A police bomb squad needs a remotely driven, wheeled bomb disposal robot that carries suspect objects away while its people stay behind cover. It needs an arm with a gripper, cameras for driving and for close work, and a radio link. A cable link, paid out by the robot itself, must take over where radio is jammed or forbidden.

The buyer is an integrator who equips the squad's response vehicles. He loads the robot over a ramp, charges it from the vehicle's 48 V charger, and adds the squad's own radios and sensors. He must reach fuses and batteries on site with the arm folded and in place.

The robot works outdoors in rain, dust and mud, on kerbs, rubble and ramps, and turns on the spot. A stop, at the console or on the robot, must cut power to every drive and hold the arm and wheels, while the pictures keep coming. The arm must also work beside the robot, because there is often no room to turn.

| Need | Target or limit |
|---|---|
| Yearly volume | 10 |
| Load at full reach | 40 kg |
| Reach, shoulder to grip | 2 m |
| Arm's swing to each side | at least 120° |
| Width of object gripped | at least 150 mm |
| Mass | at most 350 kg |
| Length × width × height, arm folded, antennas up | at most 1600 × 1050 × 1150 mm |
| Ground clearance between the wheels | at least 120 mm |
| Speed on level ground | at least 3.5 km/h |
| Slope, empty, arm folded | 20° |
| Slope, full load at full reach | 10° |
| Running time at 500 W mean | 3 h |
| Cable link | at least 150 m |

# The design

**What 40 kg at 2 m asks for**

The load at the end of the arm decides almost everything. I divide the reach into 850 mm from shoulder to elbow, 740 to the wrist, and 144 + 289 to the grip: 2023 mm. The load alone puts 40 × 9.81 × 2.023 = 794 N m on the shoulder. The arm's own weight, about 22 kg, brings that to some 990 N m. The same sum gives about 515 N m at the elbow and 180 at the wrist.

It must not tip either. With the arm straight ahead, load and arm pull about 88 kg·m forward of the front tyres' contact line. The rest of the robot, some 280 kg acting 0.44 m behind that line, gives about 122. That holds, but it makes mass low in the hull worth having. I therefore take two 24 V, 45 Ah lead batteries, 53 kg together. A lithium pack of equal energy would weigh perhaps 18 kg. The lost 35 kg, 0.48 m behind the line, would take 17 kg·m, half the margin.

**Where the arm stands**

Folded, the lower link lies back over the hull and the forearm comes forward again. With the turret in the middle of the hull, the elbow drum would reach 990 mm behind centre. With the tyres 629 ahead, that is over the 1600 limit. I move the turret 338 mm forward, and the reel becomes the rearmost piece, at 821.

**Getting 1000 N m into a slim shoulder**

A linear actuator on a simple lever loses. The shoulder turns 172°, so at either end only cos 86°, or 7 %, of the lever is left, and full load comes near one end. A worm wheel on the shoulder axis would put its worm 100 mm ahead at shoulder height, where the link swings down. To pass it, the link would have to stand at least 58 mm off the turret's centre.

Instead the wheel sits 126 mm lower, in a case between two cheeks. A train of 18, 24 and 18 teeth in each cheek carries the torque up. A 750 W gearmotor hangs through the slewing ring: 80 × 30 = 2400:1, 7.5°/s. Its 2.4 N m would give 5.7 kN m before losses, so the gearing sets the rating of 1000 N m and current is limited to suit. The price is tooth force: 500 N m per cheek on a 27 mm radius is 18.5 kN.

The elbow motor lies in the lower link. Through 14:1, a 32:1 worm and an 18.2:1 planetary, its 0.27 N m becomes 2.2 kN m ideally. A worm starting at about 31 % efficiency leaves 690 before the other gears' losses, against 515 needed and 520 rated. The wrist uses the same worm set with a 4.41:1 planetary, rated 185 N m; I estimate 218 from rest. Both joints turn on crossed-roller bearings. The turret needs about 162 N m to swing the load across a 10° slope and is rated 200.

The lower link is a milled 7075 channel with a cover. Twelve dowels make the two a closed box against twist; screws alone would let the cover slip.

The gripper's screw pushes 5300 N. With the jaws shut, the crank levers turn that into 2650 × 23.5 / 83.7 = 744 N per jaw before friction. At a friction of 0.5, the jaws hold 1.9 times the load. The roll drive's 12 N m holds 40 kg only 30 mm off its axis, so heavy objects must be gripped near their centre.

**Wheels that skid**

Four driven wheels turn the robot without steering gear. Under even load, a tyre slides at 0.8 × 736 N × 0.179 m = 105 N m; each drive has a peak of 170, but is rated 70, so turning on the spot is for short spells. The 20° slope asks 45 N m per wheel plus rolling resistance, against 70 rated.

A gearmotor on the wheel axis would reach 17 mm below the inner face of the hull floor. A 2:1 drop gear lifts it 45 mm, clear of the floor, and halves the gearhead's torque. Taper roller bearings in a bolted housing take the wheel loads. The tyres are foam-filled and can't go flat.

**Hull, gas and water**

At ten a year, tooling for castings has too few pieces to serve. The tub is folded from 5 mm 5052 sheet and welded to milled 6061 sides and a milled top frame. Housings are milled, shafts turned, plain sheet pieces laser-cut. I make the spur gears, and the two planetary units, which must fit inside the drums. Worm sets, motors, bearings, amplifiers and camera modules are bought.

Lead batteries can give off gas, so they have a closed bay between two bulkheads, with its own vents. Two tubes carry the other cables through it. Cord gaskets seal the openings, and one-way valves drain the floor.

The reel behind the hull holds 40 turns in about 12 nested layers: 480 × π × 114 mm = 172 m, so I order 170 m. It has no level wind.

**Power, stop and cables**

Two contactors in series feed the drives. Each has its own contacts of stop button, key switch and watchdog, so either cuts every drive. Spring brakes then hold wheels, turret and arm; computer and cameras stay on the battery side. The deck housing has a tray with room for two radios and a gas sensor, each on a fused 12 V outlet.

Cables pass up through the slewing ring into the left cheek, then run outside the link to the elbow cap. A slip ring and a thin tube through the elbow take the trunk on into the forearm, so that it doesn't twist. The gripper has its own slip ring and rolls endlessly.

**Building and reaching it**

I weld and paint the hull, then fit reel, electrics and wheels. Deck housing, mast and pedestal go onto the lid on the bench; the lid is lowered onto two dowels. Forearm and hand follow, batteries last. A battery lifts 208 mm and slides out sideways under the folded arm. The hull's rear fuses lie under the same hatch, its front ones under a hand hole. The fuses of the 12 V and 36 V outlets are on a board in the deck housing, under the lid that carries the mast. So that the mast needn't come off for a fuse, this lid has a sealed cover of its own above the board, held by six screws. Its opening is 90 × 72 mm and the board lies 90 mm down, so a fuse puller goes in between the leads. The flat antenna stands on the right lid, clear of the cover.

Link and cover, cheeks and covers, and each reducer core and the piece that carries it are reamed together. Their holes line up, but they must be kept as marked sets.

**Check against the brief**

- Volume, 10 a year: met; no moulds are needed, though the spun rims need a mandrel and the inner gear teeth their broaches.
- 40 kg at full reach: missed for the life of three gear sets, otherwise to be tested. Enough torque isn't shown: the ratings exceed my estimates by only 1 % at shoulder and elbow and 3 % at the wrist, and the load's centre must be within 30 mm of the roll axis. With shocks, I estimate 1490 MPa at the cheek gears' roots against 860 for long life, and 2314 MPa on the wrist sun's flanks against 1500. The elbow's last stage carries 81 % of the torque, as the first also drives the ring gear. By the same sum its sun, with 0.81 × 515 / 3.38 / 4 / 0.0131 = 2360 N at each planet, has about 1880. The cheek gears' flanks have 1560 even without shocks. These gears are the weakest pieces, and if their teeth break, the load falls. All three sets must be made stronger before release, and tipping and the torques at shoulder, elbow and wrist worked out anew with them and the weighed arm. The model still has the three weak sets.
- Reach: met, 2.02 m (min. 2).
- Swing: met, 150° each way (min. 120). Control alone limits it; there is no hard stop. One must be added, as an overrun could tear the cables in the slewing ring.
- Object width: met, 170 mm (min. 150).
- Mass: met by estimate, 300 kg (max. 350); to be weighed.
- Size: met, 1450 × 942 × 1020 mm (max. 1600 × 1050 × 1150).
- Clearance: met, 134 mm (min. 120) under the axle housings, 141 under the reel and 151 under the hull.
- Speed: met, 60 rpm on 358 mm tyres is 4.05 km/h (min. 3.5).
- 20° slope, empty: met for torque; grip to be tested.
- 10° slope, loaded: to be tested. I estimate tipping at 20° forward and 17° sideways. Driving is then held to 0.3 m/s.
- Running time: to be tested; 1.5 of 2.16 kWh.
- Cable link: met for length, over 168 m (min. 150), as the last five turns stay on the drum. Video over that length, and rewinding without a level wind, are to be tested.
- Turning on the spot, kerbs, rubble and ramps: to be tested.
- Stop: the circuit does what is asked; to be tested.
- Rain, dust and mud: to be tested.
- Battery and fuse access: met for the batteries, the hull's fuse blocks and the fuses of the 12 V and 36 V outlets; to be tested for the charger's and converter's fuses, which lie 16 mm beyond the ends of their opening and must move inward if a puller can't reach them.
- Charging: open. The lid has a socket fused at 20 A; the buyer must say whether his charger keeps to that and suits sealed lead batteries.
- Cameras and radio: five cameras and two radio places are there; pictures, range and the change to cable are to be tested.

Other weak spots remain. Shoulder play of 0.6° is 21 mm at the grip; the new cheek gears need less backlash. The folded forearm can meet the reel near the end of the elbow's travel, and only the controller prevents it; a second, independent limit must be added. The driver chip on the small joint boards may reach 149 °C in 45 °C air; such chips usually stand 150, so it needs a heat path into the housing, which the model lacks, and must be measured at full load.

design.py (build123d, millimetres) builds the pieces and their assembly, and ends with product, the parts list, where each made piece names the folder of its shop programs. Its other words: bodies: what moves as one, the first standing still; joins: how the copies of a body hold; joints: a tree, each at 0 in the pose drawn; loops: pins that close a linkage; couples: gears, screws, belts and cables; rolls: how it runs on the floor; cables: drawn only; order: each copy with the way it comes from, and how far; show: about six seconds of the product at work; along: threaded on before the wire is fixed; yearly: how many are made in a year; spec: the ratings, loads, sizes and flows of such a product; drives: what moves each axis; tools: tool points with their payload; tolerances: datums, sizes and fits that matter, by piece. Part 1 of 7:

FILE: design.py
"""Wheeled bomb disposal robot: skid-steered hull, five-axis arm with gripper, camera mast and tether reel.

X points to the robot's right, Y forward, Z up. Each group of pieces is built in the frame of its own joint.
"""

import math
from dataclasses import dataclass, replace
from functools import cache

from build123d import *


ADD, CUT, KEEP = Mode.ADD, Mode.SUBTRACT, Mode.INTERSECT
X, Y, Z = Vector(1, 0, 0), Vector(0, 1, 0), Vector(0, 0, 1)
HERE, FLIP, ABOUT = Location(), Rot(180, 0, 0), Rot(0, 180, 0)
SIDES = (-1, 1)  # left, right


def sin(degrees):
    return math.sin(math.radians(degrees))


def cos(degrees):
    return math.cos(math.radians(degrees))


def tan(degrees):
    return math.tan(math.radians(degrees))


def frame(origin, z=Z, x=None):
    """A place with its z axis, and its x axis where that matters."""
    return Plane(origin, x_dir=x, z_dir=z).location


def circle_of(d, count, start=0, at=(0, 0)):
    """Points on a pitch circle."""
    return [(at[0] + d / 2 * cos(start + 360 * k / count), at[1] + d / 2 * sin(start + 360 * k / count)) for k in range(count)]


def grid(xs, ys):
    return [(x, y) for x in xs for y in ys]


def above(points, z):
    """Mouths of holes in a face that looks up."""
    return [Pos(x, y, z) for x, y in points]


def below(points, z):
    """Mouths of holes in a face that looks down."""
    return [Pos(x, y, z) * FLIP for x, y in points]


def around(r, z, angles):
    """Mouths of radial holes in a round piece."""
    return [frame((r * cos(a), r * sin(a), z), (cos(a), sin(a), 0), Z) for a in angles]


@dataclass(frozen=True, eq=False)
class Screws:
    """Like screws: the seats of their heads, the grip from there to the tapped piece, and how deep the heads are sunk."""

    kind: str
    m: int
    length: float
    grip: float
    at: list
    sink: float = 0


@dataclass(frozen=True)
class Gear:
    """Involute spur teeth; each is thinned by a share of the module."""

    module: float
    teeth: int
    width: float
    pressure: float = 25
    thinning: float = 0.02

    @property
    def r(self):
        return self.module * self.teeth / 2

    @property
    def tip(self):
        return 2 * (self.r + self.module)

    @property
    def backlash(self):
        return self.thinning * self.module


@dataclass(frozen=True)
class WormSet:
    """A single-start right-hand worm of pitch diameter d, and its throated wheel."""

    module: float
    d: float
    length: float
    teeth: int
    width: float
    rim: float

    @property
    def r(self):
        return self.module * self.teeth / 2

    @property
    def lead(self):
        return math.pi * self.module

    @property
    def centres(self):
        return self.r + self.d / 2


# ---- Standard parts
# Screws are 10.9, those of the reducers 12.9. All threads are set in a sealing thread locker, and the metal faces of covers
# and housings that have no gasket in a sealant that doesn't harden; neither is drawn, nor the grease
PITCH = {3: 0.5, 4: 0.7, 5: 0.8, 6: 1, 8: 1.25, 10: 1.5, 12: 1.75}
CLEARANCE = {3: 3.4, 4: 4.5, 5: 5.5, 6: 6.6, 8: 9, 10: 11, 12: 13}
CAP_HEAD = {3: 5.5, 4: 7, 5: 8.5, 6: 10, 8: 13, 10: 16}
COUNTERBORE = {3: 6.5, 4: 7.5, 5: 9.5, 6: 11, 8: 14, 10: 17.5}
HEX_KEY = {3: 2.5, 4: 3, 5: 4, 6: 5, 8: 6, 10: 8}
CAP, SUNK, BUTTON, BOLT, GRUB, ROD = "ISO4762", "ISO10642", "ISO7380", "ISO4017", "ISO4026", "ROD"
BEARINGS = {"6805": (25, 37, 7), "6808": (40, 52, 7), "6901": (12, 24, 6), "7001": (12, 28, 8), "30305": (25, 62, 18.25), "32005": (25, 47, 15), "32007": (35, 62, 18)}
KEYS = {12: (4, 1.8), 14: (5, 2.3), 16: (5, 2.3)}  # DIN 6885: width, depth in the hub
LEAD_IN = 0.5  # chamfer on bores, spigots and shaft ends
SLIP, TIGHT = 0.04, 0.04  # off the shaft in a sliding fit, onto it in a press fit
SNUG = 0.01  # off the seat of a ball bearing (K7) and onto its journal (k6), twice onto the journal of a cone (m6); cups sit TIGHT in aluminium
PIN_FIT, SEAL_FIT = 0.03, 0.3  # off the reamed hole of a pin or solid bush, onto the rubber rim of a shaft seal
WRAP, JOURNAL = 0.04, 0.02  # wrapped bushes (ISO 3547) come so much over their H7 seat; off a ground pin that runs in one (f7)
RUN = 0.1  # between the parts of a bought unit
DOWEL_SLOT = (8.06, 10)  # a piece on two dowels takes one in a hole, and the other in a slot that points to it: width and length
SPIGOT, RING_PLAY = 0.1, 0.2  # off a milled spigot, and all round a ring gear, which its dowels place
PINCH = 0.2  # the seats of a crossed-roller ring (8 +0/-0.12 wide) are so much shorter than it, so that the screws clamp it
HEX_PRESS, WORM_PLAY = 0.02, 0.05  # onto the flats of a pressed hexagon, off each flank of a worm wheel
RING_ADDENDUM = 0.8  # modules; the teeth of ring gears are shortened to clear their planets
GROMMET_HOLE, GROMMET_BORE = 14, 11

# ---- Hull
HULL_HALF, HULL_END, BELLY, GUNWALE = 260, 600, 151, 349
NOSE = 55  # slope under the bow
TUB_T, TUB_R = 5, 8
SIDE_T, SIDE_LAND, SIDE_BEVEL, SIDE_BEVEL_LOW = 21, 2, 21, 16
LID_T, LID_INSET, LID_LAND = 12, 2, 1
DECK = GUNWALE + LID_T
CORD_D, GROOVE_W, GROOVE_DEPTH, GROOVE_LAND = 4, 5.2, 3.1, 3  # a ring of cord lies in a groove round each opening, squeezed 22 %
FRAME_T, FRAME_W = 16, 32  # frame that takes the lid's screws
FLOOR, INNER_END = BELLY + TUB_T, HULL_END - TUB_T
OPENING_R, CROSS_BAR = 12, 17
BAY_Y, BAY_HALF, BULKHEAD_T = -30, 164, 8  # battery bay between the bulkheads
CONDUIT_AT, CONDUIT_D, CONDUIT_WALL = (226, 196), 50, 3  # two tubes take the cables through the gas-tight bay
GLAND_AT, GLAND_THREAD = (226, 310), 20  # M20 x 1.5 glands for the battery's leads
VENT_THREAD, VENT_D, VENT_HEAD, VENT_Z, HATCH_VENTS = 36, 46, 8, 240, [(-120, 20), (-50, 20)]  # the bay's own vents, 12 cm2 in and out
COWL_D, COWL_SKIRT, COWL_PIPE, COWL_H = 56, 6, 16, 24  # the hatch's vents are standpipes under closed cowls
DRAIN_THREAD, DRAINS, LIMBER_W = 16, [(-222, BAY_Y), (222, BAY_Y), (0, -560), (0, 505)], 10  # a flush M16 x 1 drain valve in the floor of each compartment
BATTERY, BATTERY_X, TERMINALS = (172, 300, 180), 94, grid((-55, 55), (-120,))  # two 24 V blocks on a tray, under bars
TRAY_T, BAR_T, BATTERY_PLAY = 10, 6, 0.8
HATCH_OUTLINE, HATCH_T, HATCH_STEP = (-215, 215, -288, 183), 10, 7
HATCH_OPENINGS = [(-184, 184, BAY_Y + y0, BAY_Y + y1) for y0, y1 in ((-154, 154), (-259, -188))]  # over the batteries, and over the rear fuses and plugs
CROSS_BARS = [BAY_Y + s * (BAY_HALF + BULKHEAD_T - 1) for s in SIDES]
FRAME_EDGES = [FRAME_W - INNER_END, *[y + s * CROSS_BAR for y in CROSS_BARS for s in SIDES], INNER_END - FRAME_W]
FRAME_OPENINGS = [(FRAME_W - HULL_HALF, HULL_HALF - FRAME_W, *ends) for ends in zip(FRAME_EDGES[::2], FRAME_EDGES[1::2])]
HAND_HOLE, HAND_HOLE_LAP, HAND_COVER_T = [(-190, 189), (-84, 189), (-126, 264), (-190, 264)], 22, 6  # centres of its corners; over the front fuses and plugs
LID_DOWELS = [(-242, -504), (242, 392)]
CHARGE_AT, CHARGE_COVER = (220, 496), (62, 76, 10)  # ahead of the turret's sweep
CHARGE_SOCKET_AT, PANEL_THREAD = (215, CHARGE_AT[1]), 22  # M22 x 1.5, as on panel switches, lamps and sockets
CHARGE_SEAL, CHARGE_GROOVE, INSERT_THREAD = (36, 2.5), (3.3, 1.9), 8  # O-ring under the cover, squeezed 24 %; closed steel inserts take its screws
BOW_FITTINGS, BOW_Z, BOW_THREAD = (-150, 0, 150), 290, 20  # two headlamps and the driving camera, M20 x 1.5
LID_SCREWS = Screws(SUNK, 6, 22, LID_T, above(grid((-242, 242), range(-560, 561, 112)) + grid((-120, 0, 120), (14 - INNER_END, CROSS_BARS[0], INNER_END - 14))
                                              + grid((-145, -50, 175), CROSS_BARS[1:]), DECK))  # the last three stand clear of the pedestal
HATCH_SCREWS = Screws(SUNK, 5, 16, HATCH_T, above(grid((-200, -65, 65, 200), (-273, -171)) + grid((-200, 200), (-58, 55, 168)) + [(-30, 168)], HATCH_T))
HAND_COVER_SCREWS = Screws(SUNK, 5, 12, HAND_COVER_T, above([(-209, 170), (-137, 162), (-61, 175), (-112, 287), (-209, 283)], DECK + HAND_COVER_T))
CHARGE_SCREWS = Screws(SUNK, 4, 16, CHARGE_COVER[2], above(grid((CHARGE_SOCKET_AT[0] - CHARGE_AT[0],), (-29, 29)), CHARGE_COVER[2]))
CHARGE_INSERTS = [at * Pos(0, 0, -CHARGE_SCREWS.grip) for at in CHARGE_SCREWS.at]
BATTERY_RODS = Screws(ROD, 6, 195, 186, above([(0, -70), (0, 70)], 196))
BAY, HATCH, CHARGE = Pos(0, BAY_Y, FLOOR), Pos(0, BAY_Y, DECK), Pos(*CHARGE_AT, DECK)
BULKHEADS = [frame((0, BAY_Y + s * BAY_HALF, 0), Y * s, X * -s) for s in SIDES]
CONDUIT_L = 2 * (BAY_HALF + BULKHEAD_T + 4)
CONDUITS = [frame((s * CONDUIT_AT[0], BAY_Y, CONDUIT_AT[1]), Y) for s in SIDES]
GLANDS = above([(s * GLAND_AT[0], GLAND_AT[1]) for s in SIDES], BULKHEAD_T)

# ---- Bought electrics in cases: length, width, height
EAR, EAR_T = 6, 3
AMPLIFIER, CONVERTER, CONTACTOR, JUNCTION, FUSE_BLOCK = (100, 70, 28), (100, 64, 30), (56, 40, 52), (70, 26, 30), (100, 30, 30)  # on the bulkheads
COMPUTER, RADIO, GAS_SENSOR = (90, 120, 36), (44, 56, 22), (44, 40, 20)  # in the deck housing
LINE_FUSE, LINE_FUSE_X, LINE_FUSE_Z, SMALL_AMPLIFIER = (40, 24, 24), 212, 258, (56, 28, 22)
CHOPPER, PRECHARGE, ELECTRICS_Z = (120, 34, 34), (70, 30, 26), 238
CHOPPER_X, PRECHARGE_AT = -105, (-66, 178)


def ears(length):
    return [(0, s * (length / 2 + EAR)) for s in SIDES]


def case_screws(cases, length):
    return Screws(CAP, 4, length, EAR_T, [place * ear for size, place in cases for ear in above(ears(size[0]), EAR_T)])


REAR_CASES = [(size, Pos(x, ELECTRICS_Z, BULKHEAD_T)) for size, x in ((AMPLIFIER, -160), (AMPLIFIER, 160), (CONTACTOR, -92), (CONTACTOR, -40), (JUNCTION, 10), (CONVERTER, 75))]
REAR_CASES.append((FUSE_BLOCK, Pos(-45, 314, BULKHEAD_T) * Rot(0, 0, 90)))
REAR_CASES += [(LINE_FUSE, Pos(s * LINE_FUSE_X, LINE_FUSE_Z, BULKHEAD_T)) for s in SIDES]
REAR_CASES.append((PRECHARGE, Pos(*PRECHARGE_AT, BULKHEAD_T) * Rot(0, 0, 90)))
FRONT_CASES = [(size, Pos(x, ELECTRICS_Z, BULKHEAD_T)) for size, x in ((AMPLIFIER, -50), (AMPLIFIER, -160), (AMPLIFIER, 122), (AMPLIFIER, 44), (FUSE_BLOCK, 180))]
FRONT_CASES += [(LINE_FUSE, Pos(-s * LINE_FUSE_X, LINE_FUSE_Z, BULKHEAD_T)) for s in SIDES]
FRONT_CASES.append((CHOPPER, Pos(CHOPPER_X, ELECTRICS_Z, BULKHEAD_T)))
REAR_CASE_SCREWS, FRONT_CASE_SCREWS = case_screws(REAR_CASES, 10), case_screws(FRONT_CASES, 10)

# ---- Wheels and drop axles; z runs outward from the hull side
TYRE_D, TYRE_W, TRACK, WHEELBASE = 358, 172, 770, 900
CROWN_R, SHOULDER_R, BEAD_STRETCH = 230, 46, 1.6
RIBS, RIB_W, RIB_H, RIB_SWEEP, RIB_GAP = 30, 10, 5, 22, 10
RIM_D, RIM_LIP, RIM_HALF, RIM_T, RIM_R, RIM_PILOT = 152, 180, 62, 3, 6, 60  # 6 inch rim, 4 x M12 on 100
WHEEL_Z = TRACK / 2 - HULL_HALF - SIDE_T
AXLE_GEAR, AXLE_PINION = Gear(1.5, 40, 18, thinning=0.06), Gear(1.5, 20, 18, thinning=0.06)  # drop gears
DROP = AXLE_GEAR.r + AXLE_PINION.r
AXLE_BOX = [(71, 4, 13), (52, 51, 14), (-52, 51, 14), (-71, 4, 13), (-40, -25, 20), (40, -25, 20)]  # side outline, inside the rim
BACK_T, AXLE_BOX_Z, AXLE_NOSE_D, AXLE_NOSE_Z = 4, 35, 78, 85
AXLE_GEAR_Z, AXLE_BEARINGS_Z = 12, (31, 59)  # two taper roller bearings 32007
AXLE_HEX, AXLE_THREAD, AXLE_END, AXLE_SEAL_D, AXLE_FLANGE_D = 30, 25, 4.5, 42, 124  # steps of the axle
WHEEL_MOTOR_D, WHEEL_MOTOR_L, WHEEL_MOTOR_Z, WHEEL_MOTOR_PILOT, WHEEL_MOTOR_SHAFT = 80, 230, -10, 35, 30  # gearmotor with a hollow output
WHEEL_MOTOR_END = -2  # pilot and output stop short of the back plate
SHANK_HEX, SHANK_NECK, SHANK_Z, PINION_FLOAT = 17, 19.6, (-36, -16), 0.3  # the pinion is cut on its own shank, whose greased hexagon floats in the motor
PINION_BEARING, PINION_END_BEARING, CUP_FLOOR = (20, 26, 1, 11), (14, 20, 31, 43), 1.3  # HK 2010 and BK 1412 straddle it: bore, diameter and ends
PINION_BOSS, PINION_END_BOSS = (34, 11), (30, 46)  # on back plate and housing: diameter and top
AXLE_DOWELS = [(-64, 24), (64, 24)]
AXLE_SLOT, AXLE_SLOT_DEPTH = Pos(*AXLE_DOWELS[1], BACK_T), 13
AXLE_BOLTS = Screws(CAP, 10, 40, 24, above(grid((-71, 71), (4,)) + grid((-55, 55), (45,)), 24), AXLE_BOX_Z - 24)
WHEEL_MOTOR_SCREWS = Screws(SUNK, 6, 20, -WHEEL_MOTOR_Z, above(circle_of(62, 4, 45), 0))
WHEEL_BOLTS = Screws(BOLT, 12, 20, 2 * RIM_T, above(circle_of(100, 4, 45), WHEEL_Z + RIM_T))
WHEELS = [f"{end} {side} wheel" for end in ("rear", "front") for side in ("left", "right")]
AXLES = [frame((s * (HULL_HALF + SIDE_T), e * WHEELBASE / 2, TYRE_D / 2), X * s, Y * s) for e in SIDES for s in SIDES]
PINION = Pos(0, DROP, 0)

# ---- Tether reel; z runs along its axis
REEL_BACK, REEL_Z = 115, 247  # overhang behind the hull
REEL_D, REEL_HALF, REEL_FLANGE_T, REEL_HUB = 212, 140, 10, 16
DRUM_D, DRUM_WALL = 70, 3  # drum under the winding
WINDING_D, WINDING_PITCH, TETHER_D = 158, 7, 5
BRACKET_D, BRACKET_T, BRACKET_Z = 100, 20, 152
STUB_D, STUB_HEX, STUB_IN, STUB_OUT = 25, 14, 16, 10  # stub axles
TAIL_L = 17  # the hexagon tails of motor and slip ring slide into the stubs
REEL_WAY_Z, REEL_WAY_D = 12.5, 9.5  # cable way in each bracket
REEL_GROMMET = frame((REEL_BACK + TUB_T, 0, REEL_WAY_Z), X)
DRIVE_DISC_Z, DRIVE_DISC_T = 21, 12  # takes the shaft of the tubular motor
REEL = frame((0, -HULL_END - REEL_BACK, REEL_Z), X, Y)
REEL_ENDS = [FLIP, HERE]
REEL_BRACKETS = [REEL * end * Pos(0, 0, BRACKET_Z) for end in REEL_ENDS]
REEL_BOLTS = Screws(CAP, 8, 20, TUB_T, [frame((REEL_BACK + TUB_T, y, BRACKET_T / 2), X) for y in (-34, 34)])
DRUM_SCREWS = Screws(SUNK, 3, 10, DRUM_WALL - 0.2, around(DRUM_D / 2 - 0.2, 0, (60, 180, 300)), 0.2)
ANCHOR_Z, ANCHOR_T, ANCHOR_POCKET = 78, 12, (-20, 10, -9, 9)  # a disc in the drum holds the tether's end
TETHER_Z, TETHER_BEND, FERRULE, KEEPER_T = 7.2, 17.5, (10, 16), 3  # from its ferrule the tether runs in a curved groove up onto the drum
ANCHOR = Pos(0, 0, ANCHOR_Z) * Rot(0, 0, 80)
TETHER_SLOT, TETHER_SLOT_SIZE = ANCHOR * around(DRUM_D / 2, TETHER_Z, [38])[0], (28, 6, 8)
KEEPER_SCREWS = Screws(CAP, 4, 12, KEEPER_T, above(grid((2,), (-13.5, 13.5)), TETHER_Z + FERRULE[0] / 2 + KEEPER_T))
DRUM_ROWS = [Pos(0, 0, z) for z in (REEL_HUB / 2 - REEL_HALF, DRIVE_DISC_Z + DRIVE_DISC_T / 2, ANCHOR_Z + ANCHOR_T / 2, REEL_HALF - REEL_HUB / 2)]

# ---- Deck housing; its frame lies on the lid, under its middle
HOUSING = Pos(0, -445, DECK)
DECK_HALF, DECK_END, DECK_H = 172, 125, 96
SHELL_T, SHELL_R = 3, 3
END_T, END_REBATE, END_RECESS, END_BORDER = 24, 18, 14, 7  # depth of the end frames
DECK_ENDS = [frame((0, s * (DECK_END - END_T), 0), Y * s, X * -s) for s in SIDES]
PANELS = {  # outline and raised pad, each as x0, x1, z0, z1
    "upper": ((-162, -5, 34, 88), (-129, -52, 39, 65)),
    "lower": ((-162, -5, 1, 31), (-124, -46, 1, 15)),
    "right": ((3, 161, 1, 88), (19, 95, 24, 77)),
}
SEAL_T, SEAL_SQUEEZE, PANEL_STOP_D = 1.5, 0.5, 7  # cellular EPDM behind the panels, which are screwed down on bosses
PANEL_FIXINGS = [(x, (z0 + z1) / 2) for (x0, x1, z0, z1), _ in PANELS.values() for x in (x0 + 10, x1 - 10)]
PANEL_Z, PANEL_T, PAD_H, PAD_BEVEL = END_RECESS + SEAL_T - SEAL_SQUEEZE, 9, 2, 1.5
DECK_LID, DECK_LID_H, DECK_LID_SLOPE, DECK_LID_WALL = (1, 165, 121), 16, 4, 6
DECK_TOP = DECK_H + DECK_LID_H
DECK_SLOT_X, DECK_SLOT, COAMING = 155, (-10, 10, -86, 45), (3.5, 5)  # cable slots into the hull, and the width and height of their rims
MOUNTS, MOUNT_H = grid((-130, 130), (-84, 84)), 10
TRAY_HALF, ELECTRONICS_T = (140, 94), 5  # tray on rubber mounts, with all that it carries
TRAY = Pos(0, 0, MOUNT_H)
TRAY_CASES = [(size, Pos(x, y, ELECTRONICS_T)) for size, x, y in ((COMPUTER, 60, -35), (RADIO, 92, 58), (RADIO, 26, 58), (GAS_SENSOR, -40, 58))]
BOARD_T, BOARD_R, BOARD_HOLE, STANDOFF_H = 1.6, 3, 3.2, 10
POWER_BOARD, POWER_BOARD_HOLES, POWER_BOARD_AT = (100, 70), grid((-45, 45), (-30, 30)), Pos(-68, -40, 0)  # distribution board
POWER_SOCKETS = {
    "converter": (-42, -17), "first contactor": (-42, 0), "second contactor": (-42, 16), "computer": (42, -19), "arm": (42, 7), "watchdog": (-20, 2),
    "key switch": (-31, 28), "mast": (-11, 28), "gas sensor": (7, 28), "first radio": (18, 28), "second radio": (29, 28),
    "stop button": (-32, -28), "left headlamp": (-19, -28), "right headlamp": (-9, -28), "drive rail": (3, -28), "data": (24, -28),
}
BOSS_D, BOSS_Y, BOSS_Z, BOSS_DEPTH = 58, -65, 62, {-1: 24, 1: 17}
BOSS_HOLE, ISOLATOR_STUDS = {-1: 36, 1: 26}, [(-12, 0), (12, 0)]  # the left boss is the isolator's body, with two M8 studs behind it
KEY_SWITCH_AT, KEY_THREAD = (35, 73), 16  # M16 x 1 key switch ahead of the left boss
HANDLE_Y, HANDLE_Z, HANDLE_HALF, HANDLE_OUT, HANDLE_T = 35, 31, 65, 68, 17
HOOD_HALF, HOOD_H, VENTS = 45, 30, (-21, -7, 7, 21)  # vents under the hoods
VENT_RISE, MEMBRANE = 3, (60, 17, 0.4)  # a membrane over each row of vents lets air and gas through, and no water or dust
AERIAL_X, AERIAL_Y, STUD_THREAD = 147, -78, 10
LONG_AERIAL = [(15, 55), (12, 94), (8, 132), (4.5, 547)]  # diameter up to each height
SHORT_AERIAL = [(14, 34), (11, 62), (7, 86), (4, 233)]
PUCK_AT, PATCH_AT = (68, 20), (40, -62)
FUSE_HOLE, FUSE_HOLE_LAP, FUSE_COVER_T = (-116, -26, -72, 0), 19, 4  # in the left deck lid, over the fuses on the power board
FUSE_BOSS = (10, 12)  # under the lid, round the blind threads of the cover's screws: diameter and depth
MAST_LEADS_AT, REEL_AMPLIFIER_AT = (150, 45), Pos(0, 56, END_RECESS) * FLIP * Rot(0, 0, 90)  # in the front frame
REEL_AMPLIFIER_SCREWS = case_screws([(SMALL_AMPLIFIER, REEL_AMPLIFIER_AT)], 8)
SHELL_SCREWS = Screws(SUNK, 3, 8, SHELL_T, [frame((s * DECK_HALF, z, END_RECESS / 2), X * s) for s in SIDES for z in (24, 72)])
DECK_FOOT_SCREWS = Screws(CAP, 5, 20, LID_T, [frame((x, -LID_T, END_RECESS / 2), -Y) for x in (-142, 0, 142)])
DECK_LID_SCREWS = Screws(SUNK, 4, 25, DECK_LID_H + SHELL_T, above(grid((-153, -14, 14, 153), (-108, 108)), DECK_TOP))
FUSE_COVER_SCREWS = Screws(SUNK, 4, 10, FUSE_COVER_T, above([(-129, -36), (-104, -85), (-48, -85), (-13, -36), (-48, 13), (-104, 13)], FUSE_COVER_T))
PANEL_SCREWS = Screws(CAP, 3, 20, PANEL_Z, below(PANEL_FIXINGS, 0))
BOSS_SCREWS = Screws(CAP, 4, 10, SHELL_T, below(circle_of(48, 2), -SHELL_T))
HANDLE_SCREWS = Screws(CAP, 6, 16, SHELL_T, [frame((-SHELL_T, s * (HANDLE_HALF - 12), HANDLE_T / 2), -X) for s in SIDES])
HOOD_SCREWS = Screws(CAP, 3, 10, SHELL_T, below([(s * (HOOD_HALF - 5), 0) for s in SIDES], -SHELL_T))
TRAY_SCREWS = Screws(CAP, 4, 10, ELECTRONICS_T, above(MOUNTS, ELECTRONICS_T))
TRAY_CASE_SCREWS = case_screws(TRAY_CASES, 8)
POWER_BOARD_SCREWS = Screws(CAP, 3, 6, BOARD_T, above(POWER_BOARD_HOLES, STANDOFF_H + BOARD_T))
BOSSES = [frame((s * DECK_HALF, BOSS_Y, BOSS_Z), X * s, Y * s) for s in SIDES]
HANDLES = [Pos(s * DECK_HALF, HANDLE_Y, HANDLE_Z) * Rot(0, 0, 90 - 90 * s) for s in SIDES]
HOODS = [frame((s * DECK_HALF, HANDLE_Y, HOOD_H / 2 + 0.5), X * s, Y * s) for s in SIDES]
KEY_SWITCH = frame((-DECK_HALF, *KEY_SWITCH_AT), -X)


# ---- Cameras and lamps; z runs along the line of sight from the rear of the barrel, y is up
@dataclass(frozen=True)
class Lamp:
    d: float
    length: float
    stalk_z: float
    seams: tuple = ()

    @property
    def screws(self):
        """Two screws go down through the lamp and its stalk, and set its aim; z runs up from the stalk's foot."""
        grip = STALK_L - SPOT_FACE + self.d - LAMP_SINK
        return Screws(SUNK, 3, 5 * math.ceil((grip + 4.5) / 5), grip, above(STALK_HOLES, grip), LAMP_SINK)


@dataclass(frozen=True)
class Camera:
    d: float
    bore: float
    length: float
    cone: tuple  # the cap's foot, tip and height
    lamp: Lamp
    lamp_angles: tuple
    stalk_z: float
    hood: float = 3
    seams: tuple = ()

    @property
    def cap_screws(self):
        wall = (self.d - self.bore) / 2 - 0.3
        return Screws(SUNK, 3, 2 * math.ceil(wall / 2 + 2), wall, around(self.d / 2 - 0.3, CAP_SPIGOT / 2, (90, 210, 330)), 0.3)

    @property
    def set_screw(self):
        length = math.floor((self.d - self.bore) / 2)  # clamps the module by its rear flange
        return Screws(GRUB, 3, length, 0, around((self.bore - MODULE_PLAY) / 2 + length, CAP_SPIGOT + MODULE_FLANGE / 2, [330]))

    @property
    def stalks(self):
        return around(self.d / 2 - SPOT_FACE, self.stalk_z, self.lamp_angles)


CAP_SPIGOT, CAP_HOLLOW, WINDOW_T = 12, 5, 3
MODULE_PLAY, MODULE_FLANGE = 0.2, 4
STALK_D, STALK_SEAT, STALK_L, SPOT_FACE, LED_DEPTH = 8, 8.5, 10, 1, 14
RING_SEAM = (1.5, 0.5)  # width and depth of the seams round barrels, lamps and forearm
STALK_HOLES, LAMP_SINK, LAMP_WALL, LAMP_TAIL = [(-5, 0), (5, 0)], 0.6, 3.5, 5  # holes in the stalks, and the lamps' screws and insides
MAST_CAMERA = Camera(85, 64, 150, (70, 33, 16), Lamp(30, 120, 22, (50, 106)), (66.5, 113.5), 24, 26, (48, 124))
ARM_CAMERA = Camera(64, 48, 80, (64, 22, 16), Lamp(22, 125, 20, (32, 111)), (67.5, 112.5), 24, seams=(40,))
REAR_CAMERA = Camera(47, 36, 70, (47, 20, 10), Lamp(14, 44, 18), (69,), 44)
GRIPPER_LAMP = Lamp(20, 50, 18)
CRADLE, CRADLE_L = (-13, 32, -34, -17), 40
REAR_EYE = frame((102, -40, DECK_TOP - CRADLE[2]), -Y, X)
CRADLE_SCREWS = Screws(CAP, 4, 22, DECK_LID_WALL - CRADLE[2] - REAR_CAMERA.d / 2, [frame((0, CRADLE[2] - DECK_LID_WALL, z), -Y) for z in (20, 40)])

# ---- Camera mast; its frame lies on the left deck lid
MAST_AT = Pos(-108, 70, DECK_TOP)
MAST = HOUSING * MAST_AT
POST_FOOT, POST_H = (50, 12), 158
POST = [  # the knuckled post as (diameter, z): a pair is a line's end, two pairs are an arc's middle and end
    [(38, 12)], [(38, 21), (33, 30)], [(41, 35)], [(41, 70)], [(43, 80), (38, 89)], [(31, 94)],
    [(38, 111), (30, 129)], [(39, 143), (30, POST_H)],
]
SNAP_RING, RING_GROOVE = (11.5, 14, -1.1, -0.1), (-1.1, 0.2)  # under the lower bearing, it keeps the head from lifting
PAN_FLANGE_D, PLATFORM_Z, PLATFORM_T = 48, 165, 14
PLATFORM, DUCT, DUCT_FLOOR, DUCT_LID_T = (-72, 74, -42, 42), (-68, 56, -24, 24), 6, 2  # cable duct in the platform
DUCT_LID = (-70, 21, -36, 36)
LEAD_SOCKETS = [(-62, -12), (-56, 12), (-44, 0)]
MAST_LOOP_Y = DECK_END + 80  # the leads bow out ahead of the housing, and wind round the post as the head pans
PAN_MOTOR_SCREWS = Screws(SUNK, 3, 10, DECK_LID_WALL, above(circle_of(26, 2), 0))
POST_SCREWS = Screws(CAP, 4, 12, DECK_LID_WALL, below(circle_of(41, 4, 45), -DECK_LID_WALL))
PLATFORM_SCREWS = Screws(SUNK, 4, 12, DUCT_FLOOR, above(circle_of(38, 4, 45), PLATFORM_Z + DUCT_FLOOR))
DUCT_SCREWS = Screws(BUTTON, 3, 8, DUCT_LID_T, above([(-25, -30), (-25, 30)], PLATFORM_T - 2))

# ---- Tilt housing; z runs along the tilt axis from its left face, x forward, y up
HEAD_HALF, HEAD_FOOT, HEAD_TOP, HEAD_W = 42, -107, 70, 53
HEAD_AT = frame((22, 0, PLATFORM_Z + PLATFORM_T - HEAD_FOOT), X, Y)
HEAD = MAST * HEAD_AT
HEAD_WALL, HEAD_END_WALL, HEAD_BAND, HEAD_BAND_Z, HEAD_LEDGE = 4, 9, 28, 21, 11  # inside of the housing
HEAD_BOARDS = [Pos(0, y, HEAD_LEDGE) for y in (45, -82)]
HEAD_PADS, SEAM_DEPTH = ((20, 57), (-78, -41)), 1.2
HEAD_REAR, HEAD_SEAMS = frame((-HEAD_HALF, 0, 0), -X, Z), [(6, HEAD_W - 6, *ends) for ends in ((-18, 64), (-102, -21))] + [(21, 43, 21, 58), (10, 27, -88, -52)]
HEAD_COVER_T, HEAD_CAP_T = 6, 7
HEAD_GROMMET = frame((-HEAD_HALF, -36, 27), -X)
HEAD_WAY_Z = 28
TILT_BEARINGS_Z, TILT, TILT_Z, TILT_BACK = (3, 10), 7, -57, 65
TRUNNION = around(MAST_CAMERA.d / 2 - 2, TILT_BACK, [180])[0]
TRUNNION_SEAT, TILT_SHAFT_L, TANG = 25.5, 36.5, 4  # tilt shaft
MAST_EYE = HEAD * Pos(0, 0, TILT_Z) * Rot(0, 0, -TILT) * frame((-TILT_BACK, 0, 0), X, -Z)
TRUNNION_SCREWS = Screws(CAP, 4, 35, 28, above([(-7, 0), (7, 0)], 28), TILT_SHAFT_L - 28)
TILT_MOTOR_SCREWS = Screws(CAP, 3, 30, 24, above([(-17, -17), (17, 17)], HEAD_BAND_Z + 24))
HEAD_FOOT_SCREWS = Screws(SUNK, 4, 20, PLATFORM_T, [frame((x, HEAD_FOOT - PLATFORM_T, 30), -Y) for x in (-31, 31)])
HEAD_COVER_SCREWS = Screws(SUNK, 3, 12, HEAD_COVER_T, above(grid((-18, 18), (HEAD_FOOT + 5.5, HEAD_TOP - 5.5)), HEAD_W + HEAD_COVER_T))
HEAD_CAP = frame((0, HEAD_TOP, 28), Y, Z)
HEAD_CAP_SCREWS = Screws(CAP, 5, 14, HEAD_CAP_T - 1, above([(-11, 0), (11, 0)], HEAD_CAP_T - 1), 1)
JOINT_BOARD, JOINT_BOARD_HOLES = (70, 26), [(-31, 0), (31, 0)]  # one for each small motor
JOINT_SOCKETS = {"in": (-19, 7.8), "out": (-19, -7.8), "motor": (20.5, 7.8), "sensors": (-3, -9.5), "camera": (-5, 9.5)}
BOARD_SCREWS = Screws(CAP, 3, 6, BOARD_T, above(JOINT_BOARD_HOLES, BOARD_T))

TURRET_X, TURRET_Y, SHOULDER_Z = 72, 338, 575  # place of the turret along the hull
LINK_L, FOREARM_L, FLANGE_L, GRIP_L = 850, 740, 144, 289  # for a reach of 2 m
LINK_W, FOREARM_X, HAND_X = 56, 133, 122
LINK_RISE, FOREARM_RISE = 15.5, 9.2

# ---- Turret; its frame lies on the lid
TURRET = Pos(TURRET_X, TURRET_Y, DECK)
RING_BORE, RING_RACE, RING_D, RING_T, RING_PILOT = 120, 168, 215, 25, 1.5  # crossed-roller ring, centred in a recess under the lid
RING_Z = RING_PILOT - LID_T - RING_T
TURRET_HOLE, HUB_D = 172, 160
BASE_Z, BASE_TOP, SHIM_T = 2, 19, 0.5
BASE_OUTLINE, BASE_DOWELS = [(0, 0, 100), (-62, -141, 12), (0, -114, 50), (62, -141, 12)], [(-25, 43), (25, 43)]  # outline from above
WHEEL_TROUGH = [(46, 11), (29, 5.5)]  # half length and floor of the steps under the worm wheel
SLEW_GEAR, SLEW_PINION, SLEW_SHAFT = Gear(2, 90, 18, 20, 0.05), Gear(2, 18, 18, 20, 0.05), 16  # slewing drive
SLEW_AT = Pos(-SLEW_GEAR.r - SLEW_PINION.r, 0)
SLEW_Z = RING_Z - 2 - SLEW_GEAR.width
SHELF_Z, SHELF_T = -70, 10
BASE_WAY = (-49, 0)
RING_SCREWS = Screws(SUNK, 8, 30, LID_T - RING_PILOT, above(circle_of(195, 8, 22.5), 0))
HUB_BOLTS = Screws(CAP, 10, 60, RING_Z + RING_T - SLEW_Z, below(circle_of(140, 8, 22.5), SLEW_Z))
SLEW_BRACKET_SCREWS = Screws(SUNK, 8, 30, LID_T, above(grid((-172, -152), (-18, 28)), 0))
SLEW_DOWELS, SLEW_DOWEL_SEAT = [(-152, -33), (-172, 12)], 14
SLEW_HOLE, SLEW_SLOT = (SLEW_AT.inverse() * frame((*at, -LID_T), Z, Vector(SLEW_DOWELS[1]) - Vector(SLEW_DOWELS[0])) for at in SLEW_DOWELS)
SLEW_MOTOR_BACK = SHELF_Z - 64  # the output shaft runs through to here, and stands on the anvil as the pinion is pressed on
SLEW_MOTOR_SCREWS = Screws(SUNK, 5, 20, SHELF_T, above(grid((-14, 14), (-28, 28)), SHELF_Z + SHELF_T))
PEDESTAL_BOLTS = Screws(CAP, 8, 25, 9, below(grid((-55, 55), (-138, 42)), BASE_TOP - 9), BASE_TOP - 9 + LID_T)

# ---- Shoulder; z runs along its axis from the middle, x forward, y up
SHOULDER_WORM = WormSet(5, 50, 70, 30, 38, 163)  # in the case between the cheeks
CHEEK_GEAR, IDLER = Gear(3, 18, 37), Gear(3, 24, 37)  # one train in each cheek
IDLER_Y = -CHEEK_GEAR.r - IDLER.r
CROSS_Y = 2 * IDLER_Y
PEDESTAL_AT = frame((0, -SHOULDER_WORM.centres, SHOULDER_Z - DECK), X, Y)
PEDESTAL = TURRET * PEDESTAL_AT
FOOT_Y = DECK + BASE_TOP - SHOULDER_Z
CASE_HALF, CHEEK_Z, CHEEK_COVER_T, CHEEK_BOSS, BOSS_Y0 = 30, 76, 5, 10, -45
WORM_HALF, WORM_STEP, CROSS_BOSS = 37, 62, (38, 88)  # the case is wider round the worm, and each cover has a boss for the cross shaft
HEEL, TOE, BACK, CASE_TOP, CHEEK_TOP = -82, 152, -108, -40, 33  # side outline of the pedestal
CHEEK_HEAD = [(TOE, -33), (64, CHEEK_TOP), (-91, CHEEK_TOP), (BACK, 16), (BACK, CASE_TOP)]
CHEEK_OUTLINE = [(HEEL, FOOT_Y), (TOE, FOOT_Y), *CHEEK_HEAD]
CASE_OUTLINE = [(HEEL, FOOT_Y), (TOE, FOOT_Y), (TOE, -58), (56, -58, 12), (25, CASE_TOP), (BACK, CASE_TOP)]
CHEEK_POCKET = [(45, -183), (122, -183), (122, -32), (64, 8), (64, 26), (45, 26)]  # cable room
CHEEK_FLOOR, CHEEK_GEAR_Z = 38, 38.5
SHAFT_HEX, SHAFT_END_HEX, SHAFT_HALF = 32, 26, 85.8  # cross shaft and shoulder shaft; every hexagon is pressed
CHEEK_BUSH, COVER_BUSH = (30, 34, 28.2, 38.2), (25, 28, 76, 86)  # bore, diameter and ends; each gear lies between two bushes
IDLER_BEARING = (35, 47, 30)  # RNA 6906, which runs on the ground pin
IDLER_SEAT, IDLER_PRESS, IDLER_COLLAR, IDLER_TIP = 40, 0.08, (44, 3), 32  # the pin is pressed to its collar (H7/v6), and the cover shuts its shoulder in
MAGNET, SENSOR, SENSOR_GAP = (6, 2.5), (8, 3), 1.2  # axis encoder in the left cover
MAGNET_HOLDER = (16, 7)  # of aluminium, it keeps the steel shaft off the magnet: 113 mT at the sensor
SENSOR_WAY = [(0, 0), (16, -24), (74, -24)]
WORM_STUB_HEX, BIG_MOTOR_Z = 19, 7
BIG_WORM_AT = frame((SHOULDER_WORM.centres, CROSS_Y, 0), Y, -X)
BIG_WORM_BEARINGS_Z = (FOOT_Y - CROSS_Y + SHIM_T, 42)
BIG_WORM_SEATS = [BEARINGS[number][1] - TIGHT for number in ("30305", "32005")]
CHEEK_DOWELS, COVER_DOWEL = [(-68, -54), (142, -100)], (5, -178)
FOOT_HOLE, FOOT_SLOT = (PEDESTAL_AT.inverse() * at for at in below(BASE_DOWELS, BASE_TOP))
FOOT_DOWEL_SEAT = 9
CHEEK_GROMMET = frame((54, CHEEK_TOP, -57), Y)
CHEEK_BOLTS = Screws(CAP, 8, 40, 28, above([(-89, -56), (-70, -185)], CASE_HALF + 28) + above([(142, -152), (142, -70)], WORM_HALF + 28), CHEEK_Z - CASE_HALF - 28)
CHEEK_COVER_SCREWS = Screws(SUNK, 5, 14, CHEEK_COVER_T, above([(-82, -110), (-52, -75), (-20, -180), (30, -180), (142, -125), (142, -53), (37, -101)], CHEEK_Z + CHEEK_COVER_T))
CHEEK_BOSS_SCREWS = Screws(SUNK, 5, 25, CHEEK_COVER_T + CHEEK_BOSS, above([(-70, 12), (38, 15)], CHEEK_Z + CHEEK_COVER_T + CHEEK_BOSS))
BIG_MOTOR_SCREWS = Screws(SUNK, 6, 25, BASE_TOP - BIG_MOTOR_Z, above(circle_of(68, 4, 45), BASE_TOP))

# ---- Lower link; x runs from the shoulder to the elbow, z from its right face to its left
LINK = frame((TURRET_X + LINK_W / 2, PEDESTAL.position.Y, SHOULDER_Z), -X, (0, -cos(LINK_RISE), sin(LINK_RISE)))
LINK_OUTLINE = [(0, 0, 27), (260, -4, 50), (660, -24, 46), (LINK_L + 26, -51, 18), (LINK_L, 0, 34), (260, -4, 50)]  # side outline
LINK_BODY, LINK_WALL, LINK_FLOOR, LINK_PAD, LINK_BEVEL = 48, 7, 5, 8, 7
LINK_RIBS, RIB_HALF = (52, 180, 310, 440, 570), 6  # ribs under the cover
ELBOW_ON_LINK = Pos(LINK_L, 0)
SMALL_WORM = WormSet(1.5, 22, 24, 32, 14, 52)  # the same set in elbow and wrist
WORM_AT = frame((0, -SMALL_WORM.centres, 0), X, Y)  # from the middle of its wheel
NOSE_D, NOSE_Z, MOTOR_FACE, NOSE_SCREWS_Z = 24, -47, -70, (-63, -52)
WORM_BEARING_Z, PLUG_THREAD, PLUG_Z = (16, 24), 30, (26, 31)  # two angular-contact bearings face to face, set by an M30 x 1 plug
WORM_SEAT = BEARINGS["7001"][1] + SNUG
WHEEL_ROOM, INPUT_HEX, INPUT_BUSH, MESHING_SLIDE = 53.5, 13, (15, 17, 10), 4
ELBOW_WHEEL_Z = 26
ELBOW_AMPLIFIER_AT = Pos(700, 8, LINK_FLOOR) * Rot(0, 0, 90)  # in the link
CAP_D, CAP_NECK, CAP_Z, CAP_SLEEVE = 77, 52, (5, 21, 28), 20  # the cables leave the cap in a strain-relief sleeve
LINK_COVER_SCREWS = Screws(SUNK, 4, 16, LINK_W - LINK_BODY, above(grid(LINK_RIBS[:1], (-16, 16)) + grid(LINK_RIBS[1:], (-24, 18)) + [(LINK_L - 51, 7)], LINK_W))
LINK_DOWEL, LINK_DOWEL_SEAT = (6, 20), 12  # dowels along both walls, and the worm carrier's two, make link and cover a closed box in torsion
LINK_DOWELS = [(x, y) for x, ys in zip((36, *LINK_RIBS[1:]), ((-19, 18), (-35, 29), (-45, 34), (-50, 31), (-55, 29))) for y in ys]
CARRIER_SCREWS = Screws(CAP, 5, 40, 33, above([(-63, 6), (-35, -15)], LINK_PAD + 33), LINK_BODY - LINK_PAD - 33)
CARRIER_DOWELS, CODE_RING, READ_HEAD_Z = [(-63, -14), (-48, -14)], (8, 16), (35, 39)  # the wire tube brings the elbow's angle into the link
READ_HEAD_SCREWS = Screws(CAP, 3, 10, 4, above([(-37, -2), (-37, 7)], READ_HEAD_Z[1]))
ELBOW_NOSE_SCREW = Screws(SUNK, 4, 16, LINK_BODY - ELBOW_WHEEL_Z - NOSE_D / 2, [around(LINK_BODY - ELBOW_WHEEL_Z, z, [90])[0] for z in NOSE_SCREWS_Z])
ELBOW_AMPLIFIER_SCREWS = case_screws([(SMALL_AMPLIFIER, ELBOW_AMPLIFIER_AT)], 8)
ELBOW_CAP_SCREWS = Screws(CAP, 3, 14, LINK_W - LINK_BODY, below(circle_of(44, 2), LINK_BODY))
CAP_ROOM, CAP_ROOF = 38, 2.5  # inside of the cap
CAP_WAY, CAP_WAY_D, CAP_WAY_SEAT = around(35, CAP_Z[0] + 7.4, [235])[0] * Pos(0, 8.5), 12, 20  # off the axis, so that the elbow's own cable passes the slip ring
CAPSULE, COUPLING = (16, 29), (11, 41)  # slip ring of the arm's trunk, seated in the cap's stub; diameter and end of its rotor's sleeve on the wire tube
CAPSULE_END = CAP_Z[2] - 3

@dataclass(frozen=True)
class Stage:
    """A sun and four planets, which run on bushes on pins; z is the planets' lower face."""

    sun: Gear
    planet: Gear
    z: float
    bush: tuple  # bore, diameter, length
    pin_l: float

    @property
    def pin_seat(self):
        return self.pin_l - self.planet.width - GEAR_GAP

    @property
    def ring(self):
        return Gear(self.sun.module, self.sun.teeth + 2 * self.planet.teeth, 0, thinning=self.sun.thinning)

    @property
    def pins(self):
        return circle_of(2 * (self.sun.r + self.planet.r), 4)

    @property
    def top(self):
        return self.z + self.planet.width


@dataclass(frozen=True, eq=False)
class Reducer:
    """The core is bolted to one link and carries the last planets; the ring gear is dowelled and screwed into the next link, which turns on a crossed-roller ring.

    The ring gear clamps the bearing's outer ring, and a presser plate on the core its inner ring.
    """

    stage: Stage
    bearing: tuple  # bore, diameter, ends
    ring_d: float
    end: float
    core_screws: Screws
    ring_screws: Screws
    dowels: list
    dowel: tuple  # diameter, length
    lug_r: float  # the ring gear's pocket round each screw and dowel
    presser_screws: Screws
    crown: tuple = ()  # radii of the hub and of the bosses round the pins, where the core stands up through the presser plate


# Planetary gearing of the elbow; z runs from the link's face into the housing
GEAR_GAP, SPIDER_T, SPIDER_D, CORE_PILOT, CORE_FLANGE, CORE_DOWELS = 0.2, 6, 76, 26, 54, circle_of(43, 4, 45)
ELBOW_LAST = Stage(Gear(1.25, 21, 20 + GEAR_GAP + SPIDER_T, thinning=0.03), Gear(1.25, 25, 20, thinning=0.03), 15 + GEAR_GAP, (14, 16, 20), 32)
SPIDER_Z = ELBOW_LAST.top + GEAR_GAP
ELBOW_FIRST = Stage(replace(ELBOW_LAST.sun, width=6), replace(ELBOW_LAST.planet, width=6), SPIDER_Z + SPIDER_T + GEAR_GAP, (10, 12, 6), 12)
ELBOW_REDUCER = Reducer(
    ELBOW_LAST, bearing=(80, 96, 4, 12), ring_d=99.4, end=ELBOW_FIRST.top + GEAR_GAP,
    core_screws=Screws(CAP, 6, 20, LINK_PAD, below(circle_of(40, 8, 22.5), -LINK_PAD)),
    ring_screws=Screws(CAP, 5, 50, 41 + PINCH, above(grid((-50.5, 50.5), (-20, 20)), 53), 8),
    dowels=grid((-42, 42), (-33, 33)), dowel=(6, 24), lug_r=7.5,
    presser_screws=Screws(SUNK, 3, 10, 2.5 + PINCH, above(circle_of(73, 4, 30) + circle_of(73, 4, 60), 14.5)), crown=(26, 10),  # tightened to 1.2 N m
)
WIRE_TUBE, INPUT_BORE, TUBE_BOSS = (7, 8, -47, 49.5), 8.5, (13, 4.5)

# ---- Forearm; x runs from the elbow to the wrist, z to the right from the link's face
FOREARM = frame((LINK * ELBOW_ON_LINK).position, X, (0, cos(FOREARM_RISE), sin(FOREARM_RISE)))
ELBOW_D, ELBOW_Z, ELBOW_LID_T = 105, (2, 61), 3
TUBE_D, TUBE_BORE, TUBE_Z = 45, 35, FOREARM_X - TURRET_X - LINK_W / 2
SOCKET, TUBE_END, TUBE_SEAMS = (104, 162), FOREARM_L - 34, (590, 686)
ELBOW_OUTLINE = [(0, 0, ELBOW_D / 2), (-21, 0, 50), (0, 0, ELBOW_D / 2), (70, -6, 49), (SOCKET[1] - 4, -26, 4), (SOCKET[1] - 4, 26, 4)]  # side outline
WELL, ELBOW_BOARD = (66, 98, -44, 32), Pos(82, -6, 21) * Rot(0, 0, 90)  # room for the elbow's board
TUBE = frame((0, 0, TUBE_Z), X, Y)
TUBE_GROMMET = around(TUBE_D / 2, 500, [180])[0]
ELBOW_LID_SCREWS = Screws(SUNK, 4, 12, ELBOW_LID_T, above([(-63.5, -11), (-63.5, 11), (54, -46), (58, 37), (112, -34), (112, 28)], ELBOW_Z[1] + ELBOW_LID_T))
SOCKET_SCREWS = Screws(SUNK, 5, 14, TUBE_Z - TUBE_D / 2 - ELBOW_Z[0], below(grid((116, 133, 150), (0,)), ELBOW_Z[0]))
RAIL = Pos(0, 0, TUBE_Z) * Rot(0, 0, 4) * frame((0, ELBOW_D / 2, 0), Y, X)  # the aiming camera looks 4 degrees above the forearm
RAIL_X, RAIL_HALF, RAIL_T, RAIL_START, BARREL_FLAT, FIN_END = (-40, 100), 9, 4, 14, 1.5, 100
ARM_EYE_ON_RAIL = frame((-55, 0, RAIL_T + ARM_CAMERA.d / 2 - BARREL_FLAT), X, Y)
RAIL_SCREWS = Screws(SUNK, 4, 12, RAIL_T, above([(60, 0), (92, 0)], RAIL_T))
BARREL_SCREWS = Screws(SUNK, 4, 10, RAIL_T, below([(-32, 0), (-6, 0)], 0))
CAMERA_GROOVE, CAMERA_GROOVE_DEPTH = [(18, 0, 3.2), (33, 0, 3.2)], 3.5  # the camera's lead runs under the rail
CAMERA_WAY, CAMERA_WAY_D = RAIL * frame((28, 0, 0), (-cos(28), 0, sin(28))), 5.2  # and from there past the ring gear to the well

# ---- Wrist; z runs along the pitch axis from the left face of its housing
WRIST_W, WRIST_COVER_T, WRIST_FLOOR, WRIST_WHEEL_Z = 40, 4, 8, 22
WRIST = FOREARM * Pos(FOREARM_L, SMALL_WORM.centres, TUBE_Z - WRIST_WHEEL_Z)
WRIST_OUTLINE = [(0, 0, 29.5), (-28, 14, 6), (-31, -56, 3), (PLUG_Z[1] - 3, -50, 3), (PLUG_Z[1] - 3, -14, 3)]  # side outline
WRIST_STAGE = Stage(Gear(0.8, 17, 14, thinning=0.04), Gear(0.8, 29, 14, thinning=0.04), 12.8, (10, 12, 12), 32)  # in the drum, z from the housing's face
WRIST_REDUCER = Reducer(
    WRIST_STAGE, bearing=(50, 66, 2.5, 10.5), ring_d=67.4, end=WRIST_STAGE.top + GEAR_GAP,
    core_screws=Screws(CAP, 6, 18, WRIST_FLOOR, below(circle_of(37, 4, 45), -WRIST_FLOOR)),
    ring_screws=Screws(CAP, 4, 20, 11.5 + PINCH, above(grid((-32, 32), (-21.5, 21.5)), 22), 5),
    dowels=grid((-37, 37), (-9, 9)), dowel=(5, 20), lug_r=5.5,
    presser_screws=Screws(SUNK, 3, 8, 2 + PINCH, above(circle_of(43, 4, 25) + circle_of(43, 4, 65), 12.5)),  # tightened to 0.6 N m
)
END_BUSH, END_BUSH_Z, WRIST_LID_T = (12, 14, 6), 35, 2  # the planets' pins also dowel the core
WRIST_NECK = (11.4, 1)  # diameter and start of the hob's run-out on the sun's shaft
WRIST_MOTOR = (32, 145)  # gearhead, motor, brake and amplifier in the forearm tube
WRIST_NOSE_SCREW = Screws(SUNK, 4, 10, 4.8, [around(NOSE_D / 2 + 4.8, z, [90])[0] for z in NOSE_SCREWS_Z], 0.8)
SPIGOT_SCREWS = Screws(SUNK, 5, 10, 4.6, around(TUBE_D / 2 - 0.4, -43, (45, 135, 225, 315)), 0.4)
WRIST_COVER_SCREWS = Screws(SUNK, 3, 10, WRIST_COVER_T, above([(-28, 14), (-29, -53), (26, -16.5)], WRIST_W + WRIST_COVER_T))
HAND = WRIST * Rot(0, 0, -FOREARM_RISE)
WRIST_DRUM_D, WRIST_DRUM_Z = 72, (-WRIST_REDUCER.end, -1)
WRIST_DRUM = [(0, 0, WRIST_DRUM_D / 2), (-16, 0, 35), (0, 0, WRIST_DRUM_D / 2)]  # drawn out behind for the screws of ring gear and lid
WRIST_LID_SCREWS = Screws(SUNK, 3, 10, WRIST_LID_T, below(grid((-46.2,), (-5, 5)) + grid((44,), (-22, 22)), WRIST_DRUM_Z[0] - WRIST_LID_T))
ROLL_Z, ROLL_HALF, ROLL_BLOCK, ROLL_BORE = HAND_X - FOREARM_X + WRIST_WHEEL_Z, 28, (62, 145), 48
ROLL_AT = frame((FLANGE_L, 0, ROLL_Z), X, -Z)  # z runs forward from the roll flange
ROLL_REDUCER_Z, STATOR_Z, BRAKE_Z, SLIP_RING_Z = (-32, -2), (-50, -36), (-66, -54), (-78, -70)  # roll drive
ROLL_SHAFT_D, ROLL_RATIO = 12, 63
STATOR_D, BRAKE_D, SLIP_RING_D = 46, 44, 42  # each stops on a step of the bore, under a set screw
ROLL_SEATS = [(STATOR_D, STATOR_Z), (BRAKE_D, BRAKE_Z), (SLIP_RING_D, SLIP_RING_Z)]
ROLL_SET_SCREWS = Screws(GRUB, 4, 5, 0, [around((d - SLIP) / 2 + 5, sum(ends) / 2, [90])[0] for d, ends in ROLL_SEATS])
ROLL_CORNER, ROLL_NOSE_Z, NECK_BEARING_Z = 4, (ROLL_BLOCK[1] - FLANGE_L, 7, 52), 45  # the nose carries the neck's second bearing
ROLL_NOSE_SCREWS = Screws(CAP, 4, 16, ROLL_NOSE_Z[1] - ROLL_NOSE_Z[0], above(grid((-23, 23), (-23, 23)), ROLL_NOSE_Z[1]))
HOME_SWITCH, HOME_MAGNET = around(ROLL_HALF - 0.2, 20, [0]) + around(19.7, 20, [180])  # in the nose and in the neck, for the roll's zero
HOME_WAY = frame((ROLL_BLOCK[1], -10, -21), X)
ROLL_CASE_SCREWS = Screws(SUNK, 5, 20, ROLL_Z - ROLL_BORE / 2 - WRIST_DRUM_Z[0], below([(119, 0), (133, 0)], WRIST_DRUM_Z[0]))
BOX_HALF, BOX_UP, BOX_DOWN = (80, 16), 17, 16
BOX = frame((ROLL_BLOCK[0] + BOX_HALF[0], -ROLL_HALF - BOX_UP, -26), Y, X)
BOX_BOARDS = [Pos(36.5, 0, BOX_UP - 7.2) * FLIP, Pos(-36.5, 0, 7.5 - BOX_DOWN)]  # for grip and roll, end to end
BOX_EYE, BOX_WAY, BOX_INLET = frame((BOX_HALF[0], 3, -7), X), (-45, -7), frame((-BOX_HALF[0], 4, 5), -X)
INLET_D, BOX_WAY_D, NECK_WAY_D, BOX_STEP = 6.5, 9, 5, (4, 2)
BOX_FOOT_SCREWS = Screws(SUNK, 4, 12, 5.2, below([(-30, -5), (-8, -5)], BOX_UP - 5.2), 2)
BOX_SCREWS = Screws(SUNK, 3, 25, BOX_DOWN, below([(4 - BOX_HALF[0], -10), (BOX_HALF[0] - 4, -10)], -BOX_DOWN))

# ---- Gripper; its frame lies on the roll flange, y forward, z up
GRIPPER = HAND * ROLL_AT * frame((0, 0, 0), Y, -X)
NECK_L, NECK_FLOOR, PALM_L, PALM_HALF, PALM_H = 110, 5, 16, 48, 11
NECK_BORE, NECK_D, NECK_FLANGE, PALM_BOSS, THRUST_BEARING = 36, 43, (56, 16), 13, (10.1, 22, -5, -1)
NECK_WAY = frame((0, -NECK_D / 2, 84), -Y)
PLATE_HALF, PLATE_T, PLATE_END = 59, 9, NECK_L + 84
CRANK_PIVOT, FOLLOWER_PIVOT, FINGER_L, CRANK_R, CRANK_ANGLE = (46, NECK_L + 42), (24, NECK_L + 74), 85, 28, 23  # parallelogram fingers
FINGER_SWING = (-10, 56)  # shut, open
FINGER_R, FINGER_T, FINGER_Z, JAW_HALF, PIN_D, BUSH = 6.5, 5, 5.8, 5.6, 6, (8, 8)
CRANK_PIN = (-CRANK_R * cos(CRANK_ANGLE), -CRANK_R * sin(CRANK_ANGLE))
CRANK_FILLET = 12  # between the crank's two arms
JAW_FACE, JAW_PAD_T, JAW_PAD_Y = -FINGER_L * sin(FINGER_SWING[0]), 2, (NECK_L + 170, NECK_L + 204)
CROSSHEAD = Pos(0, CRANK_PIVOT[1] + CRANK_PIN[1])
SLIDE_BLOCK, CROSSHEAD_Y, CROSSHEAD_HALF = (13, 10), (-8, 13), 35  # a bronze block on each crank pin, across its round and its flats
